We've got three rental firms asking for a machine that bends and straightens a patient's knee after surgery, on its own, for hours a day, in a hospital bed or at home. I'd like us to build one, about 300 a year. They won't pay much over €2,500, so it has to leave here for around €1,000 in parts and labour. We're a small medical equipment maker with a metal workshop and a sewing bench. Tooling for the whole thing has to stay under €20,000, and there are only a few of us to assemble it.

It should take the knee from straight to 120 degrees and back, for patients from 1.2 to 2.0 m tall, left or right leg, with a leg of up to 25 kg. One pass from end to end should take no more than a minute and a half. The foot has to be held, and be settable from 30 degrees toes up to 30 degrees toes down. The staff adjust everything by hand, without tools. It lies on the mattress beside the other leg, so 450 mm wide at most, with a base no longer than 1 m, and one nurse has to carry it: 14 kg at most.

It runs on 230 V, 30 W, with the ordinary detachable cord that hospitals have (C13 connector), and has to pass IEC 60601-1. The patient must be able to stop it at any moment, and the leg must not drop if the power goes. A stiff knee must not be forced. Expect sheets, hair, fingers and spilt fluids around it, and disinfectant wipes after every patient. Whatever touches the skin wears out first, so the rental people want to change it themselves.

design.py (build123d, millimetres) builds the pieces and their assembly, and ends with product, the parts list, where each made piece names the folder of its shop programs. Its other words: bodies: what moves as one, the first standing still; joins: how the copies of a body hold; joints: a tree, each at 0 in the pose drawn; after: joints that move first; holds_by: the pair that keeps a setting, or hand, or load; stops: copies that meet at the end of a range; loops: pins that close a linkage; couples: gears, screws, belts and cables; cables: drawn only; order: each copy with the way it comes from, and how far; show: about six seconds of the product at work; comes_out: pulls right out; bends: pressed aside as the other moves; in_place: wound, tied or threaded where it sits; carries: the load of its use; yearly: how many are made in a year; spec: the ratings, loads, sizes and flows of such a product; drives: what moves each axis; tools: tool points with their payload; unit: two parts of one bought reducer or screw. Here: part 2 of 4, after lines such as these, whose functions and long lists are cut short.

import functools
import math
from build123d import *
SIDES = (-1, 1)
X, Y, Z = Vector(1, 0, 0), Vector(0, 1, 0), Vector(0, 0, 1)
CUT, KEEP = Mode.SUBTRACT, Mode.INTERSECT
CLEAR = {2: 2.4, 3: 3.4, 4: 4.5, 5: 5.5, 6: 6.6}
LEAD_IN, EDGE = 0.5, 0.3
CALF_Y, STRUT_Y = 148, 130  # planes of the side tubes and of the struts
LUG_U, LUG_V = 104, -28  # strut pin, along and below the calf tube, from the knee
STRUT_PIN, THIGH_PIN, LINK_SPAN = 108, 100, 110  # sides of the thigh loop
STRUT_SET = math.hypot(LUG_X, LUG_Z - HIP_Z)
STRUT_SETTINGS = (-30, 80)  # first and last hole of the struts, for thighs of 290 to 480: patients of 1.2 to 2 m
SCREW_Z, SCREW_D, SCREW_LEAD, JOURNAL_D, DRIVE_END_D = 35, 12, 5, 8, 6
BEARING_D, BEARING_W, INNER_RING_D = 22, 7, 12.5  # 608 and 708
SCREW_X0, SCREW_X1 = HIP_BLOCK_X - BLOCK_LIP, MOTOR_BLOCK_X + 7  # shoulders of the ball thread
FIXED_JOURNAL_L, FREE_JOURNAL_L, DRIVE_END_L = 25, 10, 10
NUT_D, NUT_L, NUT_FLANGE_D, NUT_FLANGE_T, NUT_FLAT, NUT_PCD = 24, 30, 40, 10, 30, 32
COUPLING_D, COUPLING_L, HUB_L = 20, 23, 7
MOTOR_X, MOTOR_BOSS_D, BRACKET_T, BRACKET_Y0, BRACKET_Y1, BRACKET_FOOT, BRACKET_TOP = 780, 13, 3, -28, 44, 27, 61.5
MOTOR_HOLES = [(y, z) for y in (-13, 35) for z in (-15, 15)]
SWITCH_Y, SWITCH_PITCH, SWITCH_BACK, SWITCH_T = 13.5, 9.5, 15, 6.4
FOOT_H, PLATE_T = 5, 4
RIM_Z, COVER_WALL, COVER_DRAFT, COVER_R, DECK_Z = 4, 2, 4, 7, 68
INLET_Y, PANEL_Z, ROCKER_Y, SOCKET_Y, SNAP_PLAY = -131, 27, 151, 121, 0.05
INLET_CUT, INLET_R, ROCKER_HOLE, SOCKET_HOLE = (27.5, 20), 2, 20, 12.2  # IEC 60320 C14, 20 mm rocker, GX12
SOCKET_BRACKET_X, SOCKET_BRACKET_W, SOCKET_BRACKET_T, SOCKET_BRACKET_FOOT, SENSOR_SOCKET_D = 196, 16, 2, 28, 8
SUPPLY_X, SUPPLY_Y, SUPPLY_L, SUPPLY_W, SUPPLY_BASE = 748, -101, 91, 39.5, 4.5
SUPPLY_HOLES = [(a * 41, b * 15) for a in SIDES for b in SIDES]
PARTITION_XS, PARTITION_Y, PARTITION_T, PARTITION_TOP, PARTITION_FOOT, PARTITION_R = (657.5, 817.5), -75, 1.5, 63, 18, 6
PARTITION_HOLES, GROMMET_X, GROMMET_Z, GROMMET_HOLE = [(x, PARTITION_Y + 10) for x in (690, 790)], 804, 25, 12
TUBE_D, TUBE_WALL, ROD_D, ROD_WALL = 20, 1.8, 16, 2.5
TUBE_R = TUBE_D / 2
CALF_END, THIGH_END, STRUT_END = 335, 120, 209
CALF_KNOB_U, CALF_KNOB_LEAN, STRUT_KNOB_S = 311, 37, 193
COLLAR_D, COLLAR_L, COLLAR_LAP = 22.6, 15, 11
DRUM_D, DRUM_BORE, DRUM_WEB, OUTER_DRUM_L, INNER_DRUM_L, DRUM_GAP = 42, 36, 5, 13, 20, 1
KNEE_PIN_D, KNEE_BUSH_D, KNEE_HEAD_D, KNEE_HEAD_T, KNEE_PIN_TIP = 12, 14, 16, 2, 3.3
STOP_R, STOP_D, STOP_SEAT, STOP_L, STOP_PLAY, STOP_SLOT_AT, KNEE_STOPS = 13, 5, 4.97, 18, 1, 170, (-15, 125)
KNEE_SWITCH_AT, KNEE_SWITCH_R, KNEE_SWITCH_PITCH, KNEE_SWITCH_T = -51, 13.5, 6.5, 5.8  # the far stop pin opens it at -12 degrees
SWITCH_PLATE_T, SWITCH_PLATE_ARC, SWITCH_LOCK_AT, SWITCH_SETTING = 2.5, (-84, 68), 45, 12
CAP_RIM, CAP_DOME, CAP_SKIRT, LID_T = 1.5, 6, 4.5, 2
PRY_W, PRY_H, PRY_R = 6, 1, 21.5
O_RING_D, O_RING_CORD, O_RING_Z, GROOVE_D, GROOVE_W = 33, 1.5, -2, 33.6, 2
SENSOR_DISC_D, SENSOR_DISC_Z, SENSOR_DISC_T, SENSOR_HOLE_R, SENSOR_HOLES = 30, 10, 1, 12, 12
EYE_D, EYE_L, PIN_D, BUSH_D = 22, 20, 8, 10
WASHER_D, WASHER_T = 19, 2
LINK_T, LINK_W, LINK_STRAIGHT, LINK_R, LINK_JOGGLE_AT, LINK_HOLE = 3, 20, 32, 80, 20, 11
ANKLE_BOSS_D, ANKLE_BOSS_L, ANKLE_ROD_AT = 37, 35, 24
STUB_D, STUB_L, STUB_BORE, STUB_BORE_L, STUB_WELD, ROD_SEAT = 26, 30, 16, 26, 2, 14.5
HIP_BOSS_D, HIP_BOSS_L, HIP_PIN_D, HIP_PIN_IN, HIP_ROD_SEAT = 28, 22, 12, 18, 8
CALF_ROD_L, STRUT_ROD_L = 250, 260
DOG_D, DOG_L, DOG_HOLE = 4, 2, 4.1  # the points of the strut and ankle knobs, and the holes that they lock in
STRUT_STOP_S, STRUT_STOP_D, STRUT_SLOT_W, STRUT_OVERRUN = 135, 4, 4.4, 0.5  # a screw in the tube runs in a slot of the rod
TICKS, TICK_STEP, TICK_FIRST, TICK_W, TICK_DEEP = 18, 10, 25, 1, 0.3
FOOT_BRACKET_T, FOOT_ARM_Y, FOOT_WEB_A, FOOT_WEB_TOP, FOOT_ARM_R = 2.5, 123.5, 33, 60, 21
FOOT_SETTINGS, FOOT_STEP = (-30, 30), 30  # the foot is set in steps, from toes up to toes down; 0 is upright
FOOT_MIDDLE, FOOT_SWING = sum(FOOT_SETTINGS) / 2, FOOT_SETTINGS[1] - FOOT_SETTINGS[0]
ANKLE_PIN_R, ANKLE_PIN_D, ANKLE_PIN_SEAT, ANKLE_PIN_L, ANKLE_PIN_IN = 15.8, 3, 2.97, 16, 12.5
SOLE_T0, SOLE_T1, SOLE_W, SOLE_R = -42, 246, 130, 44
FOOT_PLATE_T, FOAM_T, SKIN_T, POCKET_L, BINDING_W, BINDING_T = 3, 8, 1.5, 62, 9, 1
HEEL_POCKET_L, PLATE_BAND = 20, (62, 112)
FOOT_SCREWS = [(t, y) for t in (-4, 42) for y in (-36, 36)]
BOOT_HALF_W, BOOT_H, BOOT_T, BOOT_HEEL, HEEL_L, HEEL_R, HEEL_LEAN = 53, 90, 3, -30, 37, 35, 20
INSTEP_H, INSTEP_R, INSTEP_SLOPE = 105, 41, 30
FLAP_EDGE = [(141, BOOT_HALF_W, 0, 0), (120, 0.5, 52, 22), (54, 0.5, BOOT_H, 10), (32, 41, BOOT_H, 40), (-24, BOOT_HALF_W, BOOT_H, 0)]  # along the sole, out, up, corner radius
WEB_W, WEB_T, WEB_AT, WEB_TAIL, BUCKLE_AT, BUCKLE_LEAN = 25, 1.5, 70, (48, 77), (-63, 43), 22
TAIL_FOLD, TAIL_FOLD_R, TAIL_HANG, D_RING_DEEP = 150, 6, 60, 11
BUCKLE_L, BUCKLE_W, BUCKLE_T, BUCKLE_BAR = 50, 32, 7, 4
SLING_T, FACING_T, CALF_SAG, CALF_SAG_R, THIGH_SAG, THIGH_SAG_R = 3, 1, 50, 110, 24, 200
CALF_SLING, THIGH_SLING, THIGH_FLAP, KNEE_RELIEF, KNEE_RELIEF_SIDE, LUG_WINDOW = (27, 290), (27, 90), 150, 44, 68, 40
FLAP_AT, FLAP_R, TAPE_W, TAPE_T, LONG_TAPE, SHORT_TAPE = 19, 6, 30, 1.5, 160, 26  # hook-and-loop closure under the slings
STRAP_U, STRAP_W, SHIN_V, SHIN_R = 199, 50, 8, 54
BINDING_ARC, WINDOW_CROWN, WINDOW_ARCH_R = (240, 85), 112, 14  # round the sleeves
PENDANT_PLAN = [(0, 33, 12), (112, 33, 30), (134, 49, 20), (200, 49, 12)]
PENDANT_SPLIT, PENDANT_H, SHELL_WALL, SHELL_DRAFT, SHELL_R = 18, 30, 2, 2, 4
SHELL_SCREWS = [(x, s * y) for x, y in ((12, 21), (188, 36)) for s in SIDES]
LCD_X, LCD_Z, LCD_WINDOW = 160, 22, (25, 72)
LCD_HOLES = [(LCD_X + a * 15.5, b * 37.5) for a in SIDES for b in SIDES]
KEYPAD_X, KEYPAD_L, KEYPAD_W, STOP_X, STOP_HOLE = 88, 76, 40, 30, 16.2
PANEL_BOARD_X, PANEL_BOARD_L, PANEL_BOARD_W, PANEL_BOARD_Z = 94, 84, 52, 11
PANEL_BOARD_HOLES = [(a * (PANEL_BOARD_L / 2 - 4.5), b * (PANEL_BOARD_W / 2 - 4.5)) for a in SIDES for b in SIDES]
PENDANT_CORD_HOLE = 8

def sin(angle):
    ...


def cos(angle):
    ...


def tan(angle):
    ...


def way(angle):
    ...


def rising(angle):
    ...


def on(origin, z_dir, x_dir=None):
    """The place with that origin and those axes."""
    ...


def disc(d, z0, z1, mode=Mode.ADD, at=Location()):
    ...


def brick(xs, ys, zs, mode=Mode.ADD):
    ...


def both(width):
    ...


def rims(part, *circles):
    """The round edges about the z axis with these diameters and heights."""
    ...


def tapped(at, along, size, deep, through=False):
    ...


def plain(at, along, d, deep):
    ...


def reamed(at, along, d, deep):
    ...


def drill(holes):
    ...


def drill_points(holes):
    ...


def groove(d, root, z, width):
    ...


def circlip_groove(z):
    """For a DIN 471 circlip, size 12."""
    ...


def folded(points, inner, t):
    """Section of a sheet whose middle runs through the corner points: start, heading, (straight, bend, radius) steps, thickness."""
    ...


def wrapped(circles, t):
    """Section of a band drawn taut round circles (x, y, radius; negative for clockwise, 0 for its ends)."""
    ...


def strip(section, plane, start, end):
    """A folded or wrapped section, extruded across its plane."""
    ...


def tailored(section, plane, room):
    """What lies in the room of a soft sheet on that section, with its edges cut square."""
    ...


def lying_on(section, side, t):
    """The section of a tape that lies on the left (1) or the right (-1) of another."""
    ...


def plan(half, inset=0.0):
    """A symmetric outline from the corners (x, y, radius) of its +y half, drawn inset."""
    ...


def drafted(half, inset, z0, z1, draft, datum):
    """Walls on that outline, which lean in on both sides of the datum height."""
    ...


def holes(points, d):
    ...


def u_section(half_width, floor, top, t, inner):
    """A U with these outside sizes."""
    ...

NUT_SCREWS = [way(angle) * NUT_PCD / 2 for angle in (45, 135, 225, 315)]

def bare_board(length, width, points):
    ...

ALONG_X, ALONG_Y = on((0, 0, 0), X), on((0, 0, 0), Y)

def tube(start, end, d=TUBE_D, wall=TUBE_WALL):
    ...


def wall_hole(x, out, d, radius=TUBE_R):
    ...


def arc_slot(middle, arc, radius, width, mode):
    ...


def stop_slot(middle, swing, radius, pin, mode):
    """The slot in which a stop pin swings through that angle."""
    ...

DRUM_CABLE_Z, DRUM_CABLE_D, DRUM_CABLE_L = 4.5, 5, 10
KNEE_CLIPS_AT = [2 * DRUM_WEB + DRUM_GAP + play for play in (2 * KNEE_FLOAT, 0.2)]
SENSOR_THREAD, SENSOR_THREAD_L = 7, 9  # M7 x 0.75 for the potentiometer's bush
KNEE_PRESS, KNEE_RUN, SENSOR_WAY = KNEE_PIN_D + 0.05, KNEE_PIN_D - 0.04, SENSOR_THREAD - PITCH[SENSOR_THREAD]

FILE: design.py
def hinge_pin(pin, clip_at):
    length = clip_at + KNEE_PIN_TIP
    disc(KNEE_HEAD_D, -KNEE_HEAD_T, 0)
    disc(KNEE_PRESS, 0, DRUM_WEB)
    disc(KNEE_RUN, DRUM_WEB, length)
    chamfer(rims(pin, (KNEE_RUN, length)), LEAD_IN)
    circlip_groove(clip_at)


def make_floating_knee_pin():
    with BuildPart() as pin:
        hinge_pin(pin, KNEE_CLIPS_AT[0])
    return pin.part


def make_knee_pin():
    with BuildPart() as pin:
        hinge_pin(pin, KNEE_CLIPS_AT[1])
        disc(SENSOR_WAY, -KNEE_HEAD_T, KNEE_CLIPS_AT[1] + KNEE_PIN_TIP, CUT)
        disc(SENSOR_THREAD, -KNEE_HEAD_T, SENSOR_THREAD_L - KNEE_HEAD_T, CUT)
    return pin.part


KNEE_SWITCH_SCREWS = [way(KNEE_SWITCH_AT) * KNEE_SWITCH_R + way(KNEE_SWITCH_AT + 90) * step for step in both(KNEE_SWITCH_PITCH)]
SWITCH_PLATE_TAPS = [tapped(p, Z, 1.6, SWITCH_PLATE_T + 1, True) for p in KNEE_SWITCH_SCREWS]


def make_switch_plate():
    """It turns round the knee pin's head, to set the angle at which the knee switch opens."""
    first, last = SWITCH_PLATE_ARC
    with BuildPart() as plate:
        with BuildSketch():
            Circle(DRUM_BORE / 2 - 0.4)
            Polygon((0, 0), *(tuple(way(angle) * DRUM_D)[:2] for angle in (first, 0, last)), align=None, mode=KEEP)
            Circle(KNEE_HEAD_D / 2 + 0.1, mode=CUT)
            with Locations((DRUM_D / 2, 0)):  # for the cord
                RectangleRounded(2 * DRUM_CABLE_L, DRUM_CABLE_D + 4, 2, mode=CUT)
            arc_slot(SWITCH_LOCK_AT, SWITCH_SETTING, STOP_R, CLEAR[3], CUT)
        extrude(amount=SWITCH_PLATE_T)
        drill(SWITCH_PLATE_TAPS)
    return plate.part


CAP_SPIGOT, CAP_HOLLOW, CAP_RECESS = DRUM_BORE - 0.2, DRUM_BORE - 5, 1


def cap_spigot(cap, recess):
    """It holds in the drum by an O-ring, squeezed by a fifth."""
    disc(CAP_SPIGOT, -CAP_SKIRT, 0)
    chamfer(rims(cap, (CAP_SPIGOT, -CAP_SKIRT)), LEAD_IN)
    groove(DRUM_BORE, GROOVE_D, O_RING_Z - GROOVE_W / 2, GROOVE_W)
    disc(CAP_HOLLOW, -CAP_SKIRT, recess, CUT)
    disc(PRY_W, 0, PRY_H, CUT, Pos(PRY_R, 0))  # notch for a screwdriver, to lift it off


def make_knee_cap():
    with BuildPart() as cap:
        with BuildSketch(Plane.XZ):
            with BuildLine():
                Polyline((0, CAP_RIM + CAP_DOME), (0, 0), (DRUM_D / 2, 0), (DRUM_D / 2, CAP_RIM))
                TangentArc((0, CAP_RIM + CAP_DOME), (DRUM_D / 2, CAP_RIM), tangent=(1, 0))
            make_face()
        revolve(axis=Axis.Z)
        fillet(rims(cap, (DRUM_D, CAP_RIM)), 1.5)
        cap_spigot(cap, CAP_RECESS)
    return cap.part


def make_drum_lid():
    with BuildPart() as lid:
        disc(DRUM_D, 0, LID_T)
        chamfer(rims(lid, (DRUM_D, LID_T)), LEAD_IN)
        cap_spigot(lid, 0)
    return lid.part


def make_sensor_disc():
    """However the potentiometer's body has seated, one of its holes sets the wiper within 15 degrees of mid-track."""
    with BuildPart() as sensor_disc:
        with BuildSketch():
            Circle(SENSOR_DISC_D / 2)
            with BuildSketch(mode=CUT):  # D hole for the potentiometer's shaft
                Circle(3.08)
                with Locations((1.58, 0)):
                    Rectangle(4, 8, align=(Align.MIN, Align.CENTER), mode=CUT)
            with PolarLocations(SENSOR_HOLE_R, SENSOR_HOLES):
                Circle(CLEAR[3] / 2, mode=CUT)
        extrude(amount=SENSOR_DISC_T)
    return sensor_disc.part


LINK_HUB = math.hypot(LINK_STRAIGHT, LINK_R)
LINK_SWEEP = math.degrees(math.acos((LINK_HUB ** 2 + LINK_R ** 2 - LINK_SPAN ** 2) / (2 * LINK_HUB * LINK_R)) - math.atan2(LINK_STRAIGHT, LINK_R))
LINK_ARC = [Vector(-LINK_STRAIGHT, LINK_R) + way(-90 - LINK_SWEEP * f) * LINK_R for f in (0, 0.5, 1)]


def link_section(side):
    joggle = side * (CALF_Y - STRUT_Y)
    return folded([(LINK_W, 0), (-LINK_JOGGLE_AT, 0), (-LINK_JOGGLE_AT, joggle), (-LINK_SPAN - LINK_W, joggle)], LINK_T, LINK_T)


def curved_link(side):
    with BuildPart() as link:
        strip(link_section(side), Plane.XY, -LINK_W, LINK_R)
        with BuildSketch(Plane.XZ):
            SlotArc(Wire([Edge.make_line((0, 0), LINK_ARC[0]), Edge.make_three_point_arc(*LINK_ARC)]), LINK_W)
            holes([(0, 0), LINK_ARC[2]], LINK_HOLE)
        extrude(amount=2 * LINK_W, both=True, mode=KEEP)
    return link.part


def make_near_link():
    return curved_link(-1)


def make_far_link():
    return curved_link(1)


def make_link_bush():
    with BuildPart() as bush:
        disc(WASHER_D, 0, WASHER_T)
        disc(LINK_HOLE + 0.06, -LINK_T, 0)
        disc(PIN_D, -LINK_T, WASHER_T, CUT)
        chamfer(rims(bush, (WASHER_D, WASHER_T), (LINK_HOLE + 0.06, -LINK_T)), 0.4)
    return bush.part


COLLAR_SEAT, COLLAR_BORE = TUBE_D + 0.2, ROD_D + 0.3


def make_guide_collar():
    with BuildPart() as collar:
        disc(COLLAR_D, -COLLAR_LAP, COLLAR_L - COLLAR_LAP)
        disc(COLLAR_SEAT, -COLLAR_LAP, 0, CUT)
        disc(COLLAR_BORE, 0, COLLAR_L, CUT)
        chamfer(rims(collar, (COLLAR_D, COLLAR_L - COLLAR_LAP)), 1)
        chamfer(rims(collar, (COLLAR_SEAT, -COLLAR_LAP), (COLLAR_BORE, COLLAR_L - COLLAR_LAP)), EDGE)
    return collar.part


STRUT_MOUTH = STRUT_END + COLLAR_L - COLLAR_LAP
STRUT_SHOWING = round(STRUT_SET - STRUT_MOUTH - HIP_ROD_SEAT, 1)
CALF_TICKS = [TICK_FIRST + k * TICK_STEP for k in range(TICKS)]
STRUT_TICKS = [STRUT_SHOWING + setting for setting in range(STRUT_SETTINGS[0], STRUT_SETTINGS[1] + 1, TICK_STEP)]
STRUT_DETENTS = [wall_hole(tick + STRUT_MOUTH - STRUT_KNOB_S, Y, DOG_HOLE, ROD_D / 2) for tick in STRUT_TICKS]
STRUT_IN, STRUT_OUT = (setting + s * STRUT_OVERRUN for setting, s in zip(STRUT_SETTINGS, SIDES))
STRUT_SLOT_X, STRUT_SLOT_L = STRUT_SHOWING + STRUT_MOUTH - STRUT_STOP_S + sum(STRUT_SETTINGS) / 2, STRUT_OUT - STRUT_IN + STRUT_STOP_D


def length_scale(ticks, side=1):
    for x in ticks:
        brick([x + w for w in both(TICK_W)], both(ROD_D), (side * (ROD_D / 2 - TICK_DEEP), side * ROD_D), CUT)


def make_calf_rod():
    with BuildPart() as rod:
        tube(0, CALF_ROD_L, ROD_D, ROD_WALL)
        length_scale(CALF_TICKS)
    return rod.part


def make_strut_rod():
    """The knob locks in one of its holes. The slot ends the setting both ways, and keeps five diameters of rod in the tube."""
    with BuildPart() as rod:
        tube(0, STRUT_ROD_L, ROD_D, ROD_WALL)
        for s in SIDES:  # one scale is on top in the near strut, the other in the far one
            length_scale(STRUT_TICKS, s)
        drill(STRUT_DETENTS)
        with BuildSketch(Plane.XZ), Locations((STRUT_SLOT_X, 0)):
            SlotOverall(STRUT_SLOT_L, STRUT_SLOT_W)
        extrude(amount=ROD_D, mode=CUT)
    return rod.part


ANKLE_BORE, ANKLE_BORE_L = STUB_D + 0.1, STUB_L + 1


def ankle_holes(side):
    return [tapped((0, -side * ANKLE_BOSS_D / 2, ANKLE_ROD_AT), Y * side, 6, (ANKLE_BOSS_D - STUB_D) / 2 + 2, True),
            reamed((ANKLE_PIN_R, 0, 0), Z, ANKLE_PIN_SEAT, ANKLE_PIN_IN + 1)]


def ankle_boss(side):
    with BuildPart() as boss:
        disc(ANKLE_BOSS_D, 0, ANKLE_BOSS_L)
        chamfer(rims(boss, (ANKLE_BOSS_D, ANKLE_BOSS_L)), 1)
        disc(ANKLE_BORE, 0, ANKLE_BORE_L, CUT)
        chamfer(rims(boss, (ANKLE_BORE, 0), (ANKLE_BOSS_D, 0)), LEAD_IN)
        disc(ROD_D, ROD_SEAT, ANKLE_BOSS_D, CUT, on((0, 0, ANKLE_ROD_AT), -X))
        drill(ankle_holes(side))
    return boss.part


def make_near_ankle_boss():
    return ankle_boss(-1)


def make_far_ankle_boss():
    return ankle_boss(1)


HIP_BORE, HIP_BORE_L = HIP_PIN_D + 0.04, HIP_PIN_IN + 0.5
HIP_BOSS_TAP = [tapped((-HIP_BOSS_D / 2, 0, HIP_BOSS_L / 2), X, 5, (HIP_BOSS_D - HIP_PIN_D) / 2 + 2, True)]


def make_hip_boss():
    with BuildPart() as boss:
        disc(HIP_BOSS_D, 0, HIP_BOSS_L)
        chamfer(boss.edges().filter_by(GeomType.CIRCLE), 1)
        disc(HIP_BORE, 0, HIP_BORE_L, CUT)
        chamfer(rims(boss, (HIP_BORE, 0)), LEAD_IN)
        disc(ROD_D, HIP_ROD_SEAT, HIP_BOSS_D, CUT, on((0, 0, HIP_BOSS_L / 2), X))
        drill(HIP_BOSS_TAP)
    return boss.part


# ================================================================ foot
STUB_PILOT = 12
STUB_WAYS = [way(setting - FOOT_MIDDLE) for setting in range(FOOT_SETTINGS[0], FOOT_SETTINGS[1] + 1, FOOT_STEP)]
STUB_DETENTS = [plain(out * STUB_D / 2 + Z * (CALF_Y - FOOT_ARM_Y), -out, DOG_HOLE, DOG_L + 0.3) for out in STUB_WAYS]


def make_ankle_stub():
    """The dog point of the ankle knob locks in one of its holes."""
    with BuildPart() as stub:
        disc(STUB_D, 0, STUB_L)
        disc(STUB_PILOT - 0.2, -FOOT_BRACKET_T, 0)
        chamfer(rims(stub, (STUB_D, STUB_L)), LEAD_IN)
        chamfer(rims(stub, (STUB_PILOT - 0.2, -FOOT_BRACKET_T)), STUB_WELD)  # it is welded here, on the bracket's inside, and dressed flush
        disc(STUB_BORE, STUB_L - STUB_BORE_L, STUB_L, CUT)
        drill(STUB_DETENTS)
        drill_points(STUB_DETENTS)
    return stub.part


FOOT_BRACKET = u_section(FOOT_ARM_Y, -FOOT_WEB_A - FOOT_BRACKET_T, FOOT_ARM_R + 1, FOOT_BRACKET_T, FOOT_BRACKET_T)


def make_foot_bracket():
    """x runs along the sole toward the toes, z from the sole toward the knee."""
    back = -FOOT_WEB_A - FOOT_BRACKET_T - 1
    with BuildPart() as bracket:
        strip(FOOT_BRACKET, Plane.YZ, -FOOT_ARM_R - 1, FOOT_WEB_TOP + 1)
        with BuildSketch(Plane.XZ):
            Polygon((-FOOT_ARM_R, 0), (-FOOT_ARM_R, back), (FOOT_WEB_TOP, back), (FOOT_WEB_TOP, back + 8), tuple(way(38) * FOOT_ARM_R)[:2], align=None)
            Circle(FOOT_ARM_R)
            Circle(STUB_PILOT / 2, mode=CUT)
            stop_slot(FOOT_MIDDLE - 90, FOOT_SWING, ANKLE_PIN_R, ANKLE_PIN_D, CUT)
        extrude(amount=FOOT_ARM_Y + 1, both=True, mode=KEEP)
        drill([plain((t, y, -FOOT_WEB_A), -Z, CLEAR[4], FOOT_BRACKET_T) for t, y in FOOT_SCREWS])
    return bracket.part


def sole(inset):
    return plan([(SOLE_T0, SOLE_W / 2, SOLE_R), (SOLE_T1, SOLE_W / 2, SOLE_R)], inset)


SINK_D = 9.2


def make_foot_plate():
    with BuildPart() as plate:
        extrude(sole(SKIN_T), FOOT_PLATE_T, dir=Z)
        with Locations(*[(t, y, FOOT_PLATE_T) for t, y in FOOT_SCREWS]):
            CounterSinkHole(CLEAR[4] / 2, SINK_D / 2, counter_sink_angle=90)
    return plate.part


def make_foot_foam():
    with BuildPart() as foam:
        extrude(sole(SKIN_T + 2), FOAM_T, dir=Z)
    return foam.part


SOLE_H = FOOT_PLATE_T + FOAM_T + SKIN_T


def sole_form(inset):
    with BuildPart() as form:
        extrude(sole(inset), SOLE_H - inset, dir=Z)
        fillet(form.edges().group_by(Axis.Z)[-1], 4 - inset)
    return form.part


def make_foot_cover():
    with BuildPart() as cover:
        add(sole_form(0))
        add(sole_form(SKIN_T), mode=CUT)
    return cover.part


def sole_backing(start, end):
    """Sewn to the sole cover's edges, behind the plate."""
    with BuildPart() as backing:
        extrude(sole(0), SKIN_T, dir=Z)
        brick((start, end), both(SOLE_W + 2), (0, SKIN_T), KEEP)
    return backing.part


def make_toe_pocket():
    return sole_backing(SOLE_T1 - POCKET_L, SOLE_T1 + 1)


def make_heel_pocket():
    return sole_backing(SOLE_T0 - 1, SOLE_T0 + HEEL_POCKET_L)


def make_plate_band():
    """With the two straps it makes one ring round foot and plate."""
    return sole_backing(*PLATE_BAND)


def make_sole_binding():
    with BuildPart() as binding:
        extrude(sole(1) - sole(1 + BINDING_W), BINDING_T, dir=Z)
    return binding.part


# The boot is a heel panel and two flaps, which fall open when the buckle is undone.
HEEL_PLANE, INSTEP_PLANE = Plane((BOOT_HEEL, 0, 0), rising(HEEL_LEAN), rising(90 + HEEL_LEAN)), Plane((0, 0, 0), Y, rising(-INSTEP_SLOPE))
HEEL_SECTION = folded([(HEEL_L, -BOOT_HALF_W), (0, -BOOT_HALF_W), (0, BOOT_HALF_W), (HEEL_L, BOOT_HALF_W)], HEEL_R - BOOT_T / 2, BOOT_T)
HEEL_BINDING = lying_on(HEEL_SECTION, 1, BINDING_T)


def heel_layer(section, low):
    with BuildPart() as layer:
        tailored(section, HEEL_PLANE, Solid.make_box(400, 400, BOOT_H - low, Plane((-200, -200, low))))
    return layer.part


def make_boot_heel():
    return heel_layer(HEEL_SECTION, 0)


def make_heel_binding():
    return heel_layer(HEEL_BINDING, BOOT_H - BINDING_W)


def flap_section(side):
    return folded([(side * BOOT_HALF_W, 0), (side * BOOT_HALF_W, INSTEP_H), (-side * 5, INSTEP_H)], INSTEP_R - BOOT_T / 2, BOOT_T)


def flap_binding_section(side):
    return lying_on(flap_section(side), -side, BINDING_T)


def flap_layer(section, binding):
    """The near flap, or its binding. The free edge is drawn as it is seen from half way between beside and above."""
    view = Plane((0, 0, 0), INSTEP_PLANE.z_dir, INSTEP_PLANE.y_dir - Y)
    corners = [Vector(tuple(view.to_local_coords(Vector(t, -y, high)))[:2]) for t, y, high, _ in FLAP_EDGE]
    with BuildPart() as room:
        with BuildSketch(view) as outline:
            Polygon(corners[0] * 2 - corners[1], *corners[1:-1], corners[-1] * 2 - corners[-2], (0, -200), align=None)
            for corner, (*_, radius) in zip(corners[1:-1], FLAP_EDGE[1:-1]):
                fillet(outline.vertices().sort_by_distance(corner)[0], radius)
            if binding:
                offset(amount=1 - BINDING_W, mode=CUT)
        extrude(amount=200, both=True)
        split(bisect_by=Plane.XY)
        split(bisect_by=Plane(HEEL_PLANE.origin, z_dir=HEEL_PLANE.x_dir).offset(HEEL_L))  # seam to the heel panel
    with BuildPart() as layer:
        tailored(section, INSTEP_PLANE, room.part)
    return layer.part


def far_hand(near):
    with BuildPart() as far:
        mirror(near, Plane.XZ)
    return far.part


def make_near_flap():
    return flap_layer(flap_section(-1), False)


def make_far_flap():
    return far_hand(make_near_flap())


def make_near_flap_binding():
    return flap_layer(flap_binding_section(-1), True)


def make_far_flap_binding():
    return far_hand(make_near_flap_binding())


WEB_LOOP, WEB_Y, WEB_BEND = (BUCKLE_BAR + WEB_T) / 2, BOOT_HALF_W + (BOOT_T + WEB_T) / 2, 45
WEB_TOP = (INSTEP_H + BOOT_T / 2 + BINDING_T - (WEB_AT - WEB_W / 2) * sin(INSTEP_SLOPE)) / cos(INSTEP_SLOPE) + WEB_T / 2
WEB_SHOULDERS = [(s * (WEB_Y - WEB_BEND), WEB_TOP - WEB_BEND) for s in SIDES]
BUCKLE_END = tuple(Vector(BUCKLE_AT) + way(90 - BUCKLE_LEAN) * BUCKLE_L)[:2]
BUCKLE_STRAP = wrapped([(-WEB_Y, BINDING_T, 0), (-WEB_Y - 10, 22, 10), (*BUCKLE_AT, WEB_LOOP), (-WEB_Y - 1.3 * WEB_T, 24, 0)], WEB_T)
BOOT_STRAP = wrapped([(WEB_Y, BINDING_T, 0), (*WEB_SHOULDERS[1], WEB_BEND), (*WEB_SHOULDERS[0], WEB_BEND), (*BUCKLE_END, -WEB_LOOP),
                      (*WEB_SHOULDERS[1], -WEB_BEND - 1.8 * WEB_T), (*WEB_TAIL, 0)], WEB_T)
PULL_LOOP = wrapped([(0, 0, 0), (TAIL_HANG, WEB_LOOP, WEB_LOOP), (TAIL_HANG - WEB_W, 1.3 * WEB_T, 0)], WEB_T)
TAIL_START, FOLD_LEAD = Location(Plane.YZ) * Pos(*WEB_TAIL) * Rot(0, 0, BOOT_STRAP[1] + sum(bend for _, bend, _ in BOOT_STRAP[2])), WEB_W / 2 + 1
FOLD_PLACES = [TAIL_START * Pos(FOLD_LEAD, 0) * Rot(0, -45, 0) * Pos(0, TAIL_FOLD_R, -TAIL_FOLD_R * math.radians(turn)) * Rot(0, 0, turn) * Pos(0, -TAIL_FOLD_R)
               for turn in range(0, TAIL_FOLD + 1, 15)]
TAIL_END = FOLD_PLACES[-1] * Rot(0, 45, 0) * Pos(FOLD_LEAD, 0)


def make_buckle_strap():
    with BuildPart() as strap:
        strip(BUCKLE_STRAP, Plane.YZ, *both(WEB_W))
    return strap.part


def make_boot_strap():
    """Its tail folds over on the bias and hangs down beside the boot, with a pull ring sewn into its end."""
    with BuildPart() as strap:
        strip(BOOT_STRAP, Plane.YZ, *both(WEB_W))
        with BuildSketch(Plane(TAIL_START * Rot(90, 0, 0)), Plane(TAIL_END * Rot(90, 0, 180))):
            Polygon((0, -WEB_W / 2), *((FOLD_LEAD - w, w) for w in both(WEB_W)), (0, WEB_W / 2), align=None)
        extrude(amount=WEB_T / 2, both=True)
        loft([place * Face.make_rect(WEB_T, WEB_W / cos(45), Plane.YZ) for place in FOLD_PLACES])
        strip(PULL_LOOP, Plane(TAIL_END), *both(WEB_W))
    return strap.part


# ================================================================ slings
SLEEVE_R = TUBE_R + SLING_T / 2


def drape(sleeve, height, radius):
    """The straight and the bend of a band that runs from sleeve to sleeve round a circle in the middle."""
    return wrapped([(-CALF_Y, 0, -sleeve), (0, height, radius), (CALF_Y, 0, -sleeve)], 0)[2][0][:2]


def under_flank(sag, radius, along, below):
    """A point so far along a sling's near flank from its tube, and so far below its underside."""
    slope = drape(SLEEVE_R, radius - sag, radius)[1] / 2
    return tuple(Vector(-CALF_Y, 0) + way(-slope) * along + way(90 - slope) * (TUBE_R - below))[:2]


def sling_section(sag, radius):
    """It hangs between the tubes and goes round each; its two flaps close under it."""
    below = TAPE_T + SLING_T / 2
    half = [(*under_flank(sag, radius, FLAP_AT + TAPE_W, below), 0), (*under_flank(sag, radius, FLAP_AT, below + FLAP_R), FLAP_R), (-CALF_Y, 0, -SLEEVE_R)]
    return wrapped(half + [(0, radius - sag, radius)] + [(-y, z, r) for y, z, r in half[::-1]], SLING_T)


def pad_section(sag, radius, short):
    """Lies in the sling, and ends so far short of its sleeves."""
    straight, bend = drape(SLEEVE_R, radius - sag, radius)
    inner = radius - (SLING_T + FOAM_T) / 2
    start = Vector(0, radius - sag) + way(-90 - bend / 2) * inner - way(-bend / 2) * (straight - short)
    return (start.X, start.Y), -bend / 2, [(straight - short, bend, inner), (straight - short, 0, 0)], FOAM_T


def facing_section(sag, radius, short):
    """Sewn to both sleeves, and drawn over the pad's edges."""
    start, heading, _, _ = pad_section(sag, radius, short)
    over, edge = TUBE_R + SLING_T + FACING_T / 2, (FOAM_T + FACING_T) / 2
    hem = Vector(-CALF_Y, 0) + way(135) * over - way(45) * 1.5
    half = [(hem.X, hem.Y, 0), (-CALF_Y, 0, -over), (*start, -edge)]
    return wrapped(half + [(0, radius - sag, radius - SLING_T / 2 - FOAM_T - FACING_T / 2)] + [(-y, z, r) for y, z, r in half[::-1]], FACING_T)


CALF_HANG, THIGH_HANG = (CALF_SAG, CALF_SAG_R, 10), (THIGH_SAG, THIGH_SAG_R, 9)
CALF_SECTION, CALF_PAD, CALF_FACING = sling_section(*CALF_HANG[:2]), pad_section(*CALF_HANG), facing_section(*CALF_HANG)
THIGH_SECTION, THIGH_PAD, THIGH_FACING = sling_section(*THIGH_HANG[:2]), pad_section(*THIGH_HANG), facing_section(*THIGH_HANG)


def flanks(sag, radius, _):
    """The planes of a sling's two flat flanks; y runs outward from where its curve ends."""
    slope = drape(SLEEVE_R, radius - sag, radius)[1] / 2
    return [Plane((0, s * radius * sin(slope), radius * (1 - cos(slope)) - sag), X, (0, -sin(slope), s * cos(slope))) for s in SIDES]


def knee_relief():
    """A bay behind the knee, where calf and thigh meet in deep flexion."""
    with BuildSketch(mode=Mode.PRIVATE) as bay, Locations((CALF_SLING[0], 0)):
        Ellipse(KNEE_RELIEF, KNEE_RELIEF_SIDE)
        Rectangle(2 * KNEE_RELIEF, KNEE_RELIEF_SIDE, align=(Align.CENTER, Align.MAX))
    for plane in flanks(*CALF_HANG):
        extrude(plane * bay.sketch, CALF_SAG, both=True, mode=CUT)


def make_calf_sling():
    window = [(-CALF_Y - 16, -40), (-CALF_Y - 16, 11), (-CALF_Y, 0)] + [under_flank(*CALF_HANG[:2], along, TAPE_T / 2) for along in (FLAP_AT - 5, FLAP_AT + TAPE_W + 15)]
    with BuildPart() as sling:
        strip(CALF_SECTION, Plane.YZ, *CALF_SLING)
        knee_relief()
        with BuildSketch(Plane.YZ.offset(LUG_U)):  # windows for the lugs
            for s in SIDES:
                Polygon(*[(-s * y, z) for y, z in window][::s], align=None)
        extrude(amount=LUG_WINDOW / 2, both=True, mode=CUT)
    return sling.part


def calf_layer(section):
    with BuildPart() as layer:
        strip(section, Plane.YZ, *CALF_SLING)
        knee_relief()
    return layer.part


def make_calf_pad():
    return calf_layer(CALF_PAD)


def make_calf_facing():
    return calf_layer(CALF_FACING)


def make_thigh_sling():
    with BuildPart() as sling:
        strip(THIGH_SECTION, Plane.YZ, -THIGH_SLING[1], -THIGH_SLING[0])
    return sling.part


def thigh_layer(section):
    """It runs on past the sleeves as a flap, which narrows toward the hip."""
    edge = THIGH_PAD[2][0][0] - 2
    with BuildPart() as layer:
        strip(section, Plane.YZ, -THIGH_FLAP, -THIGH_SLING[0])
        with BuildSketch(*flanks(*THIGH_HANG)) as corner:
            Polygon((-THIGH_FLAP - 5, 0), (-THIGH_FLAP, 0), (-THIGH_FLAP, edge - 20), (-THIGH_SLING[1], edge), (-THIGH_SLING[1], CALF_Y), (-THIGH_FLAP - 5, CALF_Y), align=None)
            fillet(corner.vertices().sort_by(Axis.Y)[2], 30)
        extrude(amount=CALF_SAG, both=True, mode=CUT)
    return layer.part


def make_thigh_pad():
    return thigh_layer(THIGH_PAD)


def make_thigh_facing():
    return thigh_layer(THIGH_FACING)


BOUND_R = TUBE_R + SLING_T + (FACING_T + BINDING_T) / 2  # over a sleeve and the facing on top of it
BOUND_START = Vector(0, FACING_T / 2) + way(BINDING_ARC[0]) * BOUND_R + way(BINDING_ARC[0] + 90)
SLEEVE_BINDING, WINDOW_BINDING = (((BOUND_START.X, BOUND_START.Y), BINDING_ARC[0] - 90, [(1, end - BINDING_ARC[0], BOUND_R), (tail, 0, 0)], BINDING_T) for end, tail in ((BINDING_ARC[1], 1), (WINDOW_CROWN, 4)))

def binding_section(sag, radius, short):
    """Along a sling's end, from under one tube to under the other."""
    half = [(BOUND_START.X - CALF_Y, BOUND_START.Y, 0), (-CALF_Y, FACING_T / 2, -BOUND_R), (*pad_section(sag, radius, short)[0], -(FOAM_T + BINDING_T) / 2 - FACING_T)]
    return wrapped(half + [(0, radius - sag, radius - (SLING_T + BINDING_T) / 2 - FOAM_T - FACING_T)] + [(-y, z, r) for y, z, r in half[::-1]], BINDING_T)


CALF_BINDING, THIGH_BINDING = binding_section(*CALF_HANG), binding_section(*THIGH_HANG)


def edge_binding(section):
    with BuildPart() as binding:
        strip(section, Plane.YZ, *both(BINDING_W))
    return binding.part


def make_calf_binding():
    return edge_binding(CALF_BINDING)


def make_thigh_binding():
    return edge_binding(THIGH_BINDING)


def make_sleeve_binding():
    return edge_binding(SLEEVE_BINDING)


def make_window_binding():
    """An arch round the calf sling's window for a lug."""
    with BuildPart() as room:
        with BuildSketch(Plane.XZ.rotated((-30, 0, 0))), Locations((0, 2 - LUG_WINDOW / 2)):
            RectangleRounded(LUG_WINDOW + 2 * BINDING_W - 2, LUG_WINDOW + 2 * BINDING_W, WINDOW_ARCH_R + BINDING_W)
            RectangleRounded(LUG_WINDOW - 2, LUG_WINDOW, WINDOW_ARCH_R, mode=CUT)
        extrude(amount=TUBE_D, both=True)
    with BuildPart() as binding:
        tailored(WINDOW_BINDING, Plane.YZ, room.part)
    return binding.part


def hook_tape(length):
    with BuildPart() as tape:
        brick(both(length), both(TAPE_W), (-TAPE_T, 0))
    return tape.part


def make_long_tape():
    return hook_tape(LONG_TAPE)


def make_short_tape():
    return hook_tape(SHORT_TAPE)


STRAP_R = SLEEVE_R + SLING_T + FACING_T
TAB_T, TAB_NEAR, TAB_FAR, TAB_R = 4, 82, 20, 14
TAB_BEND, TAB_ARC = drape(STRAP_R, SHIN_V, -SHIN_R)[1], SHIN_R + (SLING_T + TAB_T) / 2


def off_shin(radius, back):
    """A point on the near side, so far back from where a band of that radius meets the shin."""
    return tuple(Vector(0, SHIN_V) + way(90 - TAB_BEND / 2) * radius - way(-TAB_BEND / 2) * back)[:2]


SHIN_STRAP = wrapped([(*off_shin(SHIN_R, 10), 0), (0, SHIN_V, -SHIN_R), (CALF_Y, 0, -STRAP_R), (0, CALF_SAG_R - CALF_SAG, -CALF_SAG_R - SLING_T),
                      (-CALF_Y, 0, -STRAP_R), (*off_shin(SHIN_R, 12), 0)], SLING_T)
STRAP_TAB = off_shin(TAB_ARC, TAB_NEAR), -TAB_BEND / 2, [(TAB_NEAR, TAB_BEND, TAB_ARC), (TAB_FAR, 0, 0)], TAB_T


STRAP_LIFT = (SLING_T + BINDING_T) / 2
STRAP_BOUND_FROM = off_shin(SHIN_R + STRAP_LIFT, TAB_FAR)
STRAP_BINDING = wrapped([(-STRAP_BOUND_FROM[0], STRAP_BOUND_FROM[1], 0), (CALF_Y, 0, -STRAP_R - STRAP_LIFT), (0, CALF_SAG_R - CALF_SAG, -CALF_SAG_R - SLING_T - STRAP_LIFT),
                         (-CALF_Y, 0, -STRAP_R - STRAP_LIFT), (*off_shin(SHIN_R + STRAP_LIFT, TAB_NEAR), 0)], BINDING_T)
TAB_BINDING = lying_on(STRAP_TAB, 1, BINDING_T)


def make_shin_strap():
    with BuildPart() as strap:
        strip(SHIN_STRAP, Plane.YZ, *both(STRAP_W))
    return strap.part


def make_strap_binding():
    return edge_binding(STRAP_BINDING)


def tab_form(section, inset, t):
    start, heading, ((near, bend, radius), (far, _, _)), _ = section
    with BuildPart() as tab:
        strip((Vector(start) + way(heading) * inset, heading, [(near - inset, bend, radius), (far - inset, 0, 0)], t), Plane.YZ, *both(STRAP_W + 2 - 2 * inset))
        corners = tab.edges().filter_by(lambda e: abs(e.length - t) < 1e-3).sort_by(Axis.Y)
        fillet([*corners[:2], *corners[-2:]], TAB_R - inset)
    return tab.part


def make_strap_tab():
    return tab_form(STRAP_TAB, 0, TAB_T)


def make_tab_binding():
    outside, inside = tab_form(TAB_BINDING, 0, BINDING_T), tab_form(TAB_BINDING, BINDING_W, 2 * BINDING_T)
    with BuildPart() as binding:
        add(outside)
        add(inside, mode=CUT)
    return binding.part


# ================================================================ pendant
def cone(d, z0, z1, at, mode=Mode.ADD, draft=1):
    """A drafted pin, d across at z0, that narrows toward z1."""
    add(Solid.make_cone(d / 2, d / 2 - abs(z1 - z0) * tan(draft), abs(z1 - z0), Plane((*at, z0), z_dir=Z * (z1 - z0))), mode=mode)


def shell_form(inset, face_z):
    """One half of the pendant's skin, from the parting to the face at that height."""
    end = face_z + math.copysign(inset, PENDANT_SPLIT - face_z)
    with BuildPart() as form:
        add(drafted(PENDANT_PLAN, inset, *sorted((PENDANT_SPLIT, end)), SHELL_DRAFT, PENDANT_SPLIT))
        fillet(form.edges().filter_by_position(Axis.Z, end - 0.01, end + 0.01), SHELL_R - inset)
    return form.part


def boss_roots(shell, floor_z):
    return shell.edges().filter_by(GeomType.CIRCLE).filter_by(lambda e: e.is_closed and e.radius > 2 and abs(e.arc_center.Z - floor_z) < 1e-3)


def cord_hole(outside=1):
    return on((-outside, 0, PENDANT_SPLIT), X) * Solid.make_cylinder(PENDANT_CORD_HOLE / 2, outside + SHELL_WALL + 1)


def make_pendant_back():
    with BuildPart() as shell:
        add(shell_form(0, 0))
        add(shell_form(SHELL_WALL, 0), mode=CUT)
        for at in SHELL_SCREWS:  # wells for the screw heads
            cone(10.4, 1, PENDANT_SPLIT, at)
            cone(7.4, 0, PENDANT_SPLIT - SHELL_WALL, at, CUT)
            disc(3.3, 0, PENDANT_SPLIT, CUT, Pos(*at))
        for x, y in PANEL_BOARD_HOLES:
            cone(5.8, 1, PANEL_BOARD_Z, (PANEL_BOARD_X + x, y))
            cone(2.4, PANEL_BOARD_Z, SHELL_WALL, (PANEL_BOARD_X + x, y), CUT, 0.6)
        fillet(boss_roots(shell, SHELL_WALL) + boss_roots(shell, PENDANT_SPLIT - SHELL_WALL), 0.6)
        add(cord_hole(), mode=CUT)
    return shell.part


def make_pendant_front():
    inside = PENDANT_H - SHELL_WALL
    with BuildPart() as shell:
        add(shell_form(0, PENDANT_H))
        add(shell_form(SHELL_WALL, PENDANT_H), mode=CUT)
        for points, d, pilot, low in ((SHELL_SCREWS, 6, 2.4, PENDANT_SPLIT), (LCD_HOLES, 4.8, 1.8, LCD_Z)):
            for at in points:
                cone(d, PENDANT_H - 1, low, at)
                cone(pilot, low, inside, at, CUT, 0.6)
        fillet(boss_roots(shell, inside), 0.6)
        with BuildSketch(Plane.XY.offset(inside)):
            with Locations((LCD_X, 0)):
                RectangleRounded(*LCD_WINDOW, 0.5)
            with Locations((KEYPAD_X + KEYPAD_L / 2 - 6, 0)):  # for the keypad's tail
                SlotOverall(22, 3, rotation=90)
            with Locations((STOP_X, 0)):
                Circle(STOP_HOLE / 2)
        extrude(amount=SHELL_WALL, mode=CUT)
        add(cord_hole(), mode=CUT)
    return shell.part


def make_pendant_board():
    return bare_board(PANEL_BOARD_L, PANEL_BOARD_W, PANEL_BOARD_HOLES)


# ================================================================ bought parts
def hexagon(flats, z0, z1, mode=Mode.ADD):
    corners = [way(60 * k) * flats / 2 / cos(30) + Z * z0 for k in range(6)]
    extrude(Face(Wire.make_polygon(corners)), z1 - z0, dir=Z, mode=mode)


def domed_screw(d, length, head, high, key, point=0.12):
    with BuildPart() as screw:
        with BuildSketch(Plane.XZ):
            with BuildLine():
                Polyline((0.21 * head, high), (0, high), (0, -length), (max(0.5 - point, 0.1) * d, -length), (d / 2, point * d - length), (d / 2, 0), (head / 2, 0), (head / 2, 0.15 * high))
                RadiusArc((0.21 * head, high), (head / 2, 0.15 * high), 0.55 * head)
            make_face()
        revolve(axis=Axis.Z)
        hexagon(key, 0.35 * high, high, CUT)
    return screw.part


def button_screw(d, length):
    return domed_screw(d, length, 1.9 * d, 0.55 * d, (d + 1) / 2)


def tapping_screw(d, length):
    return domed_screw(d, length, 1.89 * d, 0.83 * d, d / 2, 0.8)


def cap_screw(d, length, head, key):
    with BuildPart() as screw:
        disc(d, -length, 0)
        disc(head, 0, d)
        chamfer(rims(screw, (d, -length), (head, d)), 0.1 * d)
        hexagon(key, 0.45 * d, d, CUT)
    return screw.part


def countersunk_screw(d, length):
    with BuildPart() as screw:
        Cone(d / 2, 1.12 * d, 0.62 * d, align=(Align.CENTER, Align.CENTER, Align.MAX))
        disc(d, -length, 0)
        hexagon((d + 1) / 2, -0.44 * d, 0, CUT)
    return screw.part


def set_screw(d, length):
    with BuildPart() as screw:
        disc(d, -length, 0)
        chamfer(rims(screw, (d, -length)), 0.12 * d)
        hexagon(d / 2, -0.39 * length, 0, CUT)
    return screw.part


def nut(d, flats, high):
    with BuildPart() as part:
        hexagon(flats, 0, high)
        disc(d, 0, high, CUT)
    return part.part


def make_dome_nut():
    with BuildPart() as dome:
        hexagon(7, 0, 3.2)
        disc(6.6, 3.2, 8)
        fillet(rims(dome, (6.6, 8)), 3)
        disc(4, 0, 5.5, CUT)
    return dome.part


def ring(bore, *steps):
    """A washer, bush or sleeve of (diameter, from, to) steps."""
    with BuildPart() as part:
        for step in steps:
            disc(*step)
        if bore:
            disc(bore, min(s[1] for s in steps), max(s[2] for s in steps), CUT)
    return part.part


def dowel_pin(d, length):
    with BuildPart() as dowel:
        disc(d, 0, length)
        chamfer(dowel.edges().filter_by(GeomType.CIRCLE), d / 10)
    return dowel.part


def clip(groove, outside, thick, mouth):
    with BuildPart() as part:
        disc(outside, 0, thick)
        disc(groove, 0, thick, CUT)
        brick((0, outside), both(mouth), (0, thick), CUT)
    return part.part


def make_outer_ring():
    with BuildPart() as outer:
        disc(BEARING_D, 0, BEARING_W)
        chamfer(outer.edges().filter_by(GeomType.CIRCLE), EDGE)
        disc(INNER_RING_D + 0.1, 0, BEARING_W, CUT)
        for z in (0, BEARING_W - 0.3):  # shields
            disc(19, z, z + 0.3, CUT)
    return outer.part


SCREW_END_X, DRIVE_END_X, SCREW_CLIP_X = SCREW_X0 - FIXED_JOURNAL_L, SCREW_X1 + FREE_JOURNAL_L, SCREW_X1 + BEARING_W
HUBS = [(DRIVE_END_D, DRIVE_END_D / 2 - 0.5, HUB_L / 2), (JOURNAL_D, JOURNAL_D / 2 - 1, COUPLING_L - HUB_L / 2)]  # shaft, its flat, place of the set screw


def make_ball_screw():
    with BuildPart() as screw:
        disc(SCREW_D, SCREW_X0, SCREW_X1)
        disc(JOURNAL_D, SCREW_END_X, DRIVE_END_X)
        disc(DRIVE_END_D, DRIVE_END_X, DRIVE_END_X + DRIVE_END_L)
        chamfer(rims(screw, (JOURNAL_D, SCREW_END_X), (JOURNAL_D, DRIVE_END_X), (DRIVE_END_D, DRIVE_END_X + DRIVE_END_L)), LEAD_IN)
        groove(JOURNAL_D, 7.6, SCREW_CLIP_X, 0.9)
        brick((HUBS[0][1], SCREW_D), both(SCREW_D), (DRIVE_END_X + 2, DRIVE_END_X + DRIVE_END_L), CUT)
    return screw.part


def make_coupling():
    """Two hubs and the disc that slides between them, drawn as one."""
    with BuildPart() as coupling:
        disc(COUPLING_D, 0, COUPLING_L)
        groove(COUPLING_D, COUPLING_D - 0.6, HUB_L, COUPLING_L - 2 * HUB_L)
        disc(11, HUB_L, COUPLING_L - HUB_L, CUT)
        for shaft, _, z in HUBS:
            disc(shaft + 0.02, z - HUB_L / 2, z + HUB_L / 2, CUT)
            disc(4, 0, COUPLING_D, CUT, on((0, 0, z), X))
    return coupling.part


def make_ball_nut():
    with BuildPart() as ball_nut:
        disc(NUT_FLANGE_D, -NUT_FLANGE_T, 0)
        brick(both(NUT_FLANGE_D + 2), both(NUT_FLAT), (-NUT_FLANGE_T, 0), KEEP)
        disc(NUT_D, 0, NUT_L)
        chamfer(rims(ball_nut, (NUT_D, NUT_L)), 0.8)
        disc(SCREW_D, -NUT_FLANGE_T, NUT_L, CUT)
        drill([plain(p, -Z, CLEAR[4], NUT_FLANGE_T) for p in NUT_SCREWS])
    return ball_nut.part


MOTOR_TAGS = [(-99, y, -16.5) for y in (-9, 9)]


def make_gear_motor():
    with BuildPart() as motor:
        brick((-40, 18), both(40), (-33, 0))
        fillet(motor.edges().filter_by(Axis.Z), 3)
        disc(MOTOR_BOSS_D - 0.04, 0, 1)
        disc(31.5, 40, 92, at=on((0, 0, -16.5), -X))
        for x, y, z in MOTOR_TAGS:
            brick((x, -91), (y - 0.3, y + 0.3), (z - 1.5, z + 1.5))
        disc(JOURNAL_D + 0.1, -30, 1, CUT)
        drill([plain((-y, z, 0), -Z, 4, 6) for y, z in MOTOR_HOLES])
    return motor.part


def make_motor_shaft():
    with BuildPart() as shaft:
        disc(JOURNAL_D, -29.9, 15)
        chamfer(rims(shaft, (JOURNAL_D, 15)), LEAD_IN)
        brick((HUBS[1][1], JOURNAL_D), both(JOURNAL_D), (3, 15), CUT)
    return shaft.part


SWITCH_TAG = -9.3


def make_limit_switch():
    with BuildPart() as switch:
        brick(both(19.8), (-2.9, 7.3), (0, SWITCH_T))
        brick((-3.5, -1.5), (7.3, 8.5), (2.2, 4.2))  # plunger
        brick((-8.75, -8.45), (3.5, 7.3), (1.4, 5), CUT)  # seat of the leaf
        for x in (-8, 0.8, 8):
            brick((x - 0.25, x + 0.25), (SWITCH_TAG, -2.9), (1.6, 4.8))
        drill([plain((x, 0, 0), Z, CLEAR[2], SWITCH_T) for x in both(SWITCH_PITCH)])
    return switch.part


def make_switch_leaf():
    """It switches when its tip is pressed in by 5, and gives as much again."""
    with BuildPart() as leaf:
        strip(folded([(-8.6, 3.5), (-8.6, 7.8), (28.5, 16)], 0.4, 0.3), Plane.XY, 1.4, 5)
    return leaf.part


KNEE_SWITCH_PINS = [(x, -2.3, 1) for x in (-5.1, 0, 5.1)]


def make_knee_switch():
    with BuildPart() as switch:
        brick(both(12.8), (-1.5, 5), (0, KNEE_SWITCH_T))
        brick((-2.6, -1.4), (5, 5.7), (1.5, 4.3))  # plunger
        brick((-5.75, -5.45), (2.5, 5), (1.4, 4.4), CUT)  # seat of the leaf
        for x, y, z in KNEE_SWITCH_PINS:
            brick((x - 0.45, x + 0.45), (y - 0.2, -1.5), (2.7, 3.1))
            brick((x - 0.45, x + 0.45), (y - 0.2, y + 0.2), (z, 3.1))
        drill([plain((x, 0, 0), Z, 2, KNEE_SWITCH_T) for x in both(KNEE_SWITCH_PITCH)])
    return switch.part


def make_knee_switch_leaf():
    with BuildPart() as leaf:
        strip(folded([(-5.6, 2.5), (-5.6, 5.5), (14, 8.7)], 0.4, 0.3), Plane.XY, 1.4, 4.4)
    return leaf.part


POTENTIOMETER_TAGS = [(9, y, -7.25) for y in (-2.5, 0, 2.5)]


def make_potentiometer():
    with BuildPart() as pot:
        disc(12.5, -8.5, 0)
        disc(SENSOR_THREAD, 0, 7)
        disc(6.1, -1.5, 7, CUT)
        for x, y, z in POTENTIOMETER_TAGS:
            brick((5, x), (y - 0.6, y + 0.6), (z - 0.25, z + 0.25))
    return pot.part


def make_potentiometer_shaft():
    with BuildPart() as shaft:
        disc(6, -1.4, 20)
        chamfer(rims(shaft, (6, 20)), LEAD_IN)
        brick((1.5, 4), both(8), (10, 20), CUT)
    return shaft.part


def lobed_knob(d, stud, high, hollow, label, dog=0):
    """Six lobes on a hub, with an M6 stud whose tip is the origin."""
    with BuildPart() as knob:
        with BuildSketch(Plane.XY.offset(stud + 6)) as grip:
            Circle(d / 2)
            with PolarLocations(0.74 * d - hollow, 6, start_angle=30):
                Circle(0.24 * d, mode=CUT)
            fillet(grip.vertices(), 2.5)
        extrude(amount=high - 6)
        fillet(knob.edges().group_by(Axis.Z)[-1] + knob.edges().group_by(Axis.Z)[0], 1.8)
        add(Solid.make_cone(7, 10, 6, Plane.XY.offset(stud)))
        disc(6, dog, stud)
        chamfer(rims(knob, (6, dog)), EDGE if dog else 0.8)
        if dog:
            disc(DOG_D, 0, dog)
            chamfer(rims(knob, (DOG_D, 0)), 0.2)
        if label:
            disc(label, stud + high - 0.6, stud + high, CUT)
    return knob.part


INLET_TABS = {"L": (-7, -2, -24), "N": (7, -2, -24), "PE": (0, 3, -24)}


def c13_outline(width, high, z):
    w, h = width / 2, high / 2
    return Face(Wire.make_polygon([(-w, -h, z), (w, -h, z), (w, h - 5, z), (w - 5, h, z), (5 - w, h, z), (-w, h - 5, z)]))


def barbs(half_width, under):
    for s in SIDES:
        corners = [(s * (half_width - 0.5), -3, under), (s * (half_width + 0.6), -3, under), (s * (half_width - 0.5), -3, under - 6)]
        extrude(Face(Wire.make_polygon(corners)), 6, dir=Y)


def make_mains_inlet():
    with BuildPart() as inlet:
        brick(both(31), both(24), (0, 3))
        brick(*(both(size - 0.2) for size in INLET_CUT), (-16, 0))
        fillet(inlet.edges().filter_by(Axis.Z), 2)
        extrude(c13_outline(24.4, 16.4, -13), 16, dir=Z, mode=CUT)
        barbs(INLET_CUT[0] / 2, -COVER_WALL - 2 * SNAP_PLAY)
        for x, y, z in INLET_TABS.values():
            brick((x - 0.4, x + 0.4), (y - 3.1, y + 3.1), (z, -16))
    return inlet.part


PLUG_L = 54


def make_mains_connector():
    with BuildPart() as plug:
        for z, width, high, corner in ((3.5, 27, 20, 4), (14, 26, 19, 5), (28, 16, 14, 6)):
            with BuildSketch(Plane.XY.offset(z)):
                RectangleRounded(width, high, corner)
        loft()
        with BuildSketch(Plane.XY.offset(28)):
            RectangleRounded(21, 16, 5)
        extrude(amount=3)
        extrude(c13_outline(24.45, 16.45, -13), 16.5, dir=Z)
        disc(9, 31, PLUG_L)
        for k in range(4):  # ribs of the bend relief
            disc(12.4 - 0.6 * k, 33 + 5 * k, 36.5 + 5 * k)
    return plug.part


WALL_PLUG_R = 18.5


def make_wall_plug():
    with BuildPart() as plug:
        Cone(5, 16, 34, align=(Align.CENTER, Align.CENTER, Align.MIN))
        disc(2 * WALL_PLUG_R, 34, 52)
        for x in both(19):
            disc(4.8, 52, 71, at=Pos(x, 0))
    return plug.part


ROCKER_TABS = [(0, y, -22) for y in (-3.5, 3.5)]


def make_rocker():
    with BuildPart() as rocker:
        disc(23, 0, 2)
        disc(ROCKER_HOLE - 0.2, -14, 0)
        disc(16.6, -1, 4, at=Rot(10, 0, 0))
        barbs(ROCKER_HOLE / 2 - 0.2, -COVER_WALL - SNAP_PLAY)
        for x, y, z in ROCKER_TABS:
            brick(both(4.8), (y - 0.4, y + 0.4), (z, -14))
    return rocker.part


def make_pendant_socket():
    with BuildPart() as socket:
        disc(12, -6.5, 9.5)
        disc(15, -2, 0)
        disc(6.5, -10, -6.5)  # solder cups
        disc(9.6, 1, 9.5, CUT)
    return socket.part


def make_pendant_plug():
    with BuildPart() as plug:
        disc(15, 4.5, 13)
        disc(12, 4.5, 9.5, CUT)
        disc(9.3, 1, 9.5)
        disc(13, 13, 35)
        chamfer(rims(plug, (13, 35)), 2)
    return plug.part


SENSOR_PLUG_L = 48


def make_sensor_socket():
    """M8, to IEC 61076-2-104."""
    with BuildPart() as socket:
        disc(SENSOR_SOCKET_D, 0, 9)
        disc(11, -2, 0)
        disc(6, -9, -2)  # solder cups
        disc(5.5, 2, 9, CUT)
    return socket.part


def make_sensor_plug():
    with BuildPart() as plug:
        disc(10, 4.5, 24)  # coupling ring
        disc(SENSOR_SOCKET_D, 4.5, 9, CUT)
        disc(5.4, 3, 9)
        disc(9, 24, 34)
        add(Solid.make_cone(4, 2.5, SENSOR_PLUG_L - 34, Plane.XY.offset(34)))
    return plug.part


SUPPLY_ENDS = {name: (s * SUPPLY_L / 2, y, 10) for name, s, y in (("L", -1, -4), ("N", -1, 4), ("12V", 1, -4), ("0V", 1, 4))}


def make_power_supply():
    with BuildPart() as supply:
        brick(both(SUPPLY_L), both(SUPPLY_W), (0, SUPPLY_BASE))
        brick(both(69.5), both(SUPPLY_W), (0, 28.5))
        brick(both(SUPPLY_L), both(16), (0, 16))  # covered terminals
        drill([plain((x, y, 0), Z, CLEAR[3], SUPPLY_BASE) for x, y in SUPPLY_HOLES])
    return supply.part


def make_fuse_holder():
    with BuildPart() as holder:
        brick(both(12), both(28), (0, 17))
        fillet(holder.edges().group_by(Axis.Z)[-1], 2)
        brick(both(4.8), both(38), (7.6, 8.4))
        disc(3, 0, 5, CUT)
    return holder.part


def make_ring_terminal():
    with BuildPart() as terminal:
        disc(8, 0, 0.8)
        brick((0, 9), both(4), (0, 0.8))
        disc(4, 8, 17, at=on((0, 0, 2.2), X))
        disc(4.3, 0, 0.8, CUT)
    return terminal.part


CLIP_EYE, CLIP_LEGS = (0, -9.5, 2.7), 2.4


def make_cord_clip():
    with BuildPart() as cord_clip:
        brick(both(10), (CLIP_EYE[1], 5), (0, CLIP_LEGS))
        for d, mode in ((5.4, Mode.ADD), (3, CUT)):
            disc(d, *both(10), mode, on(CLIP_EYE, X))
        disc(4.4, 0, CLIP_LEGS, CUT)
    return cord_clip.part


def cable_tie(bundle):
    with BuildPart() as tie:
        disc(bundle + 2.2, -3.5, -1)
        brick((bundle / 2 + 0.5, bundle / 2 + 4.5), both(4.5), (-4.5, 0))
        disc(bundle, -4.5, 0, CUT)
    return tie.part


GROMMET_D, GROMMET_BORE, GROMMET_FLANGE = 16, 8, 2


def make_grommet():
    with BuildPart() as grommet:
        for z in (0, -PARTITION_T - GROMMET_FLANGE):
            disc(GROMMET_D, z, z + GROMMET_FLANGE)
        fillet(grommet.edges().filter_by(GeomType.CIRCLE), 0.8)
        disc(GROMMET_HOLE, -PARTITION_T, 0)
        disc(GROMMET_BORE, -PARTITION_T - GROMMET_FLANGE, GROMMET_FLANGE, CUT)
        fillet(rims(grommet, (GROMMET_BORE, GROMMET_FLANGE), (GROMMET_BORE, -PARTITION_T - GROMMET_FLANGE)), 0.4)
    return grommet.part


FOOT_SEAT = 2


def make_rubber_foot():
    with BuildPart() as foot:
        Cone(9, 10, FOOT_H, align=(Align.CENTER, Align.CENTER, Align.MIN))
        disc(9, 0, FOOT_H - FOOT_SEAT, CUT)
        disc(4.3, 0, FOOT_H, CUT)
    return foot.part


def buckle_half(length):
    """The end that takes the webbing round its bar, at x = 0."""
    brick((-4, length), both(BUCKLE_W), both(BUCKLE_T))
    brick((-4, 5), both(WEB_W + 1), both(BUCKLE_T), CUT)
    disc(BUCKLE_BAR, *both(WEB_W + 2), at=ALONG_Y)


BUCKLE_SOCKET = 33


def make_buckle_socket():
    with BuildPart() as socket:
        buckle_half(BUCKLE_SOCKET)
        fillet(socket.edges().filter_by(Axis.X).filter_by(lambda e: e.length > BUCKLE_SOCKET), 1.2)
        brick((8, BUCKLE_SOCKET), both(BUCKLE_W - 5), both(4.2), CUT)
        for s in SIDES:  # finger bays
            disc(20, *both(BUCKLE_T), CUT, Pos(18, s * (BUCKLE_W / 2 + 4.5)))
    return socket.part


def make_buckle_plug():
    base = BUCKLE_L - BUCKLE_SOCKET
    with BuildPart() as plug:
        buckle_half(base - 0.1)
        fillet(plug.edges().filter_by(Axis.X).filter_by(lambda e: e.length > base), 1.2)
        brick((8, 11), both(WEB_W + 1), both(BUCKLE_T), CUT)
        with BuildSketch():
            for s in SIDES:  # prongs
                Polygon(*[(base + x, s * y) for x, y in ((-1, 11), (22, 8), (22, 10), (16, 14), (8.2, 14), (8.2, 13.2), (-1, 13.2))][::s], align=None)
        extrude(amount=1.9, both=True)
    return plug.part
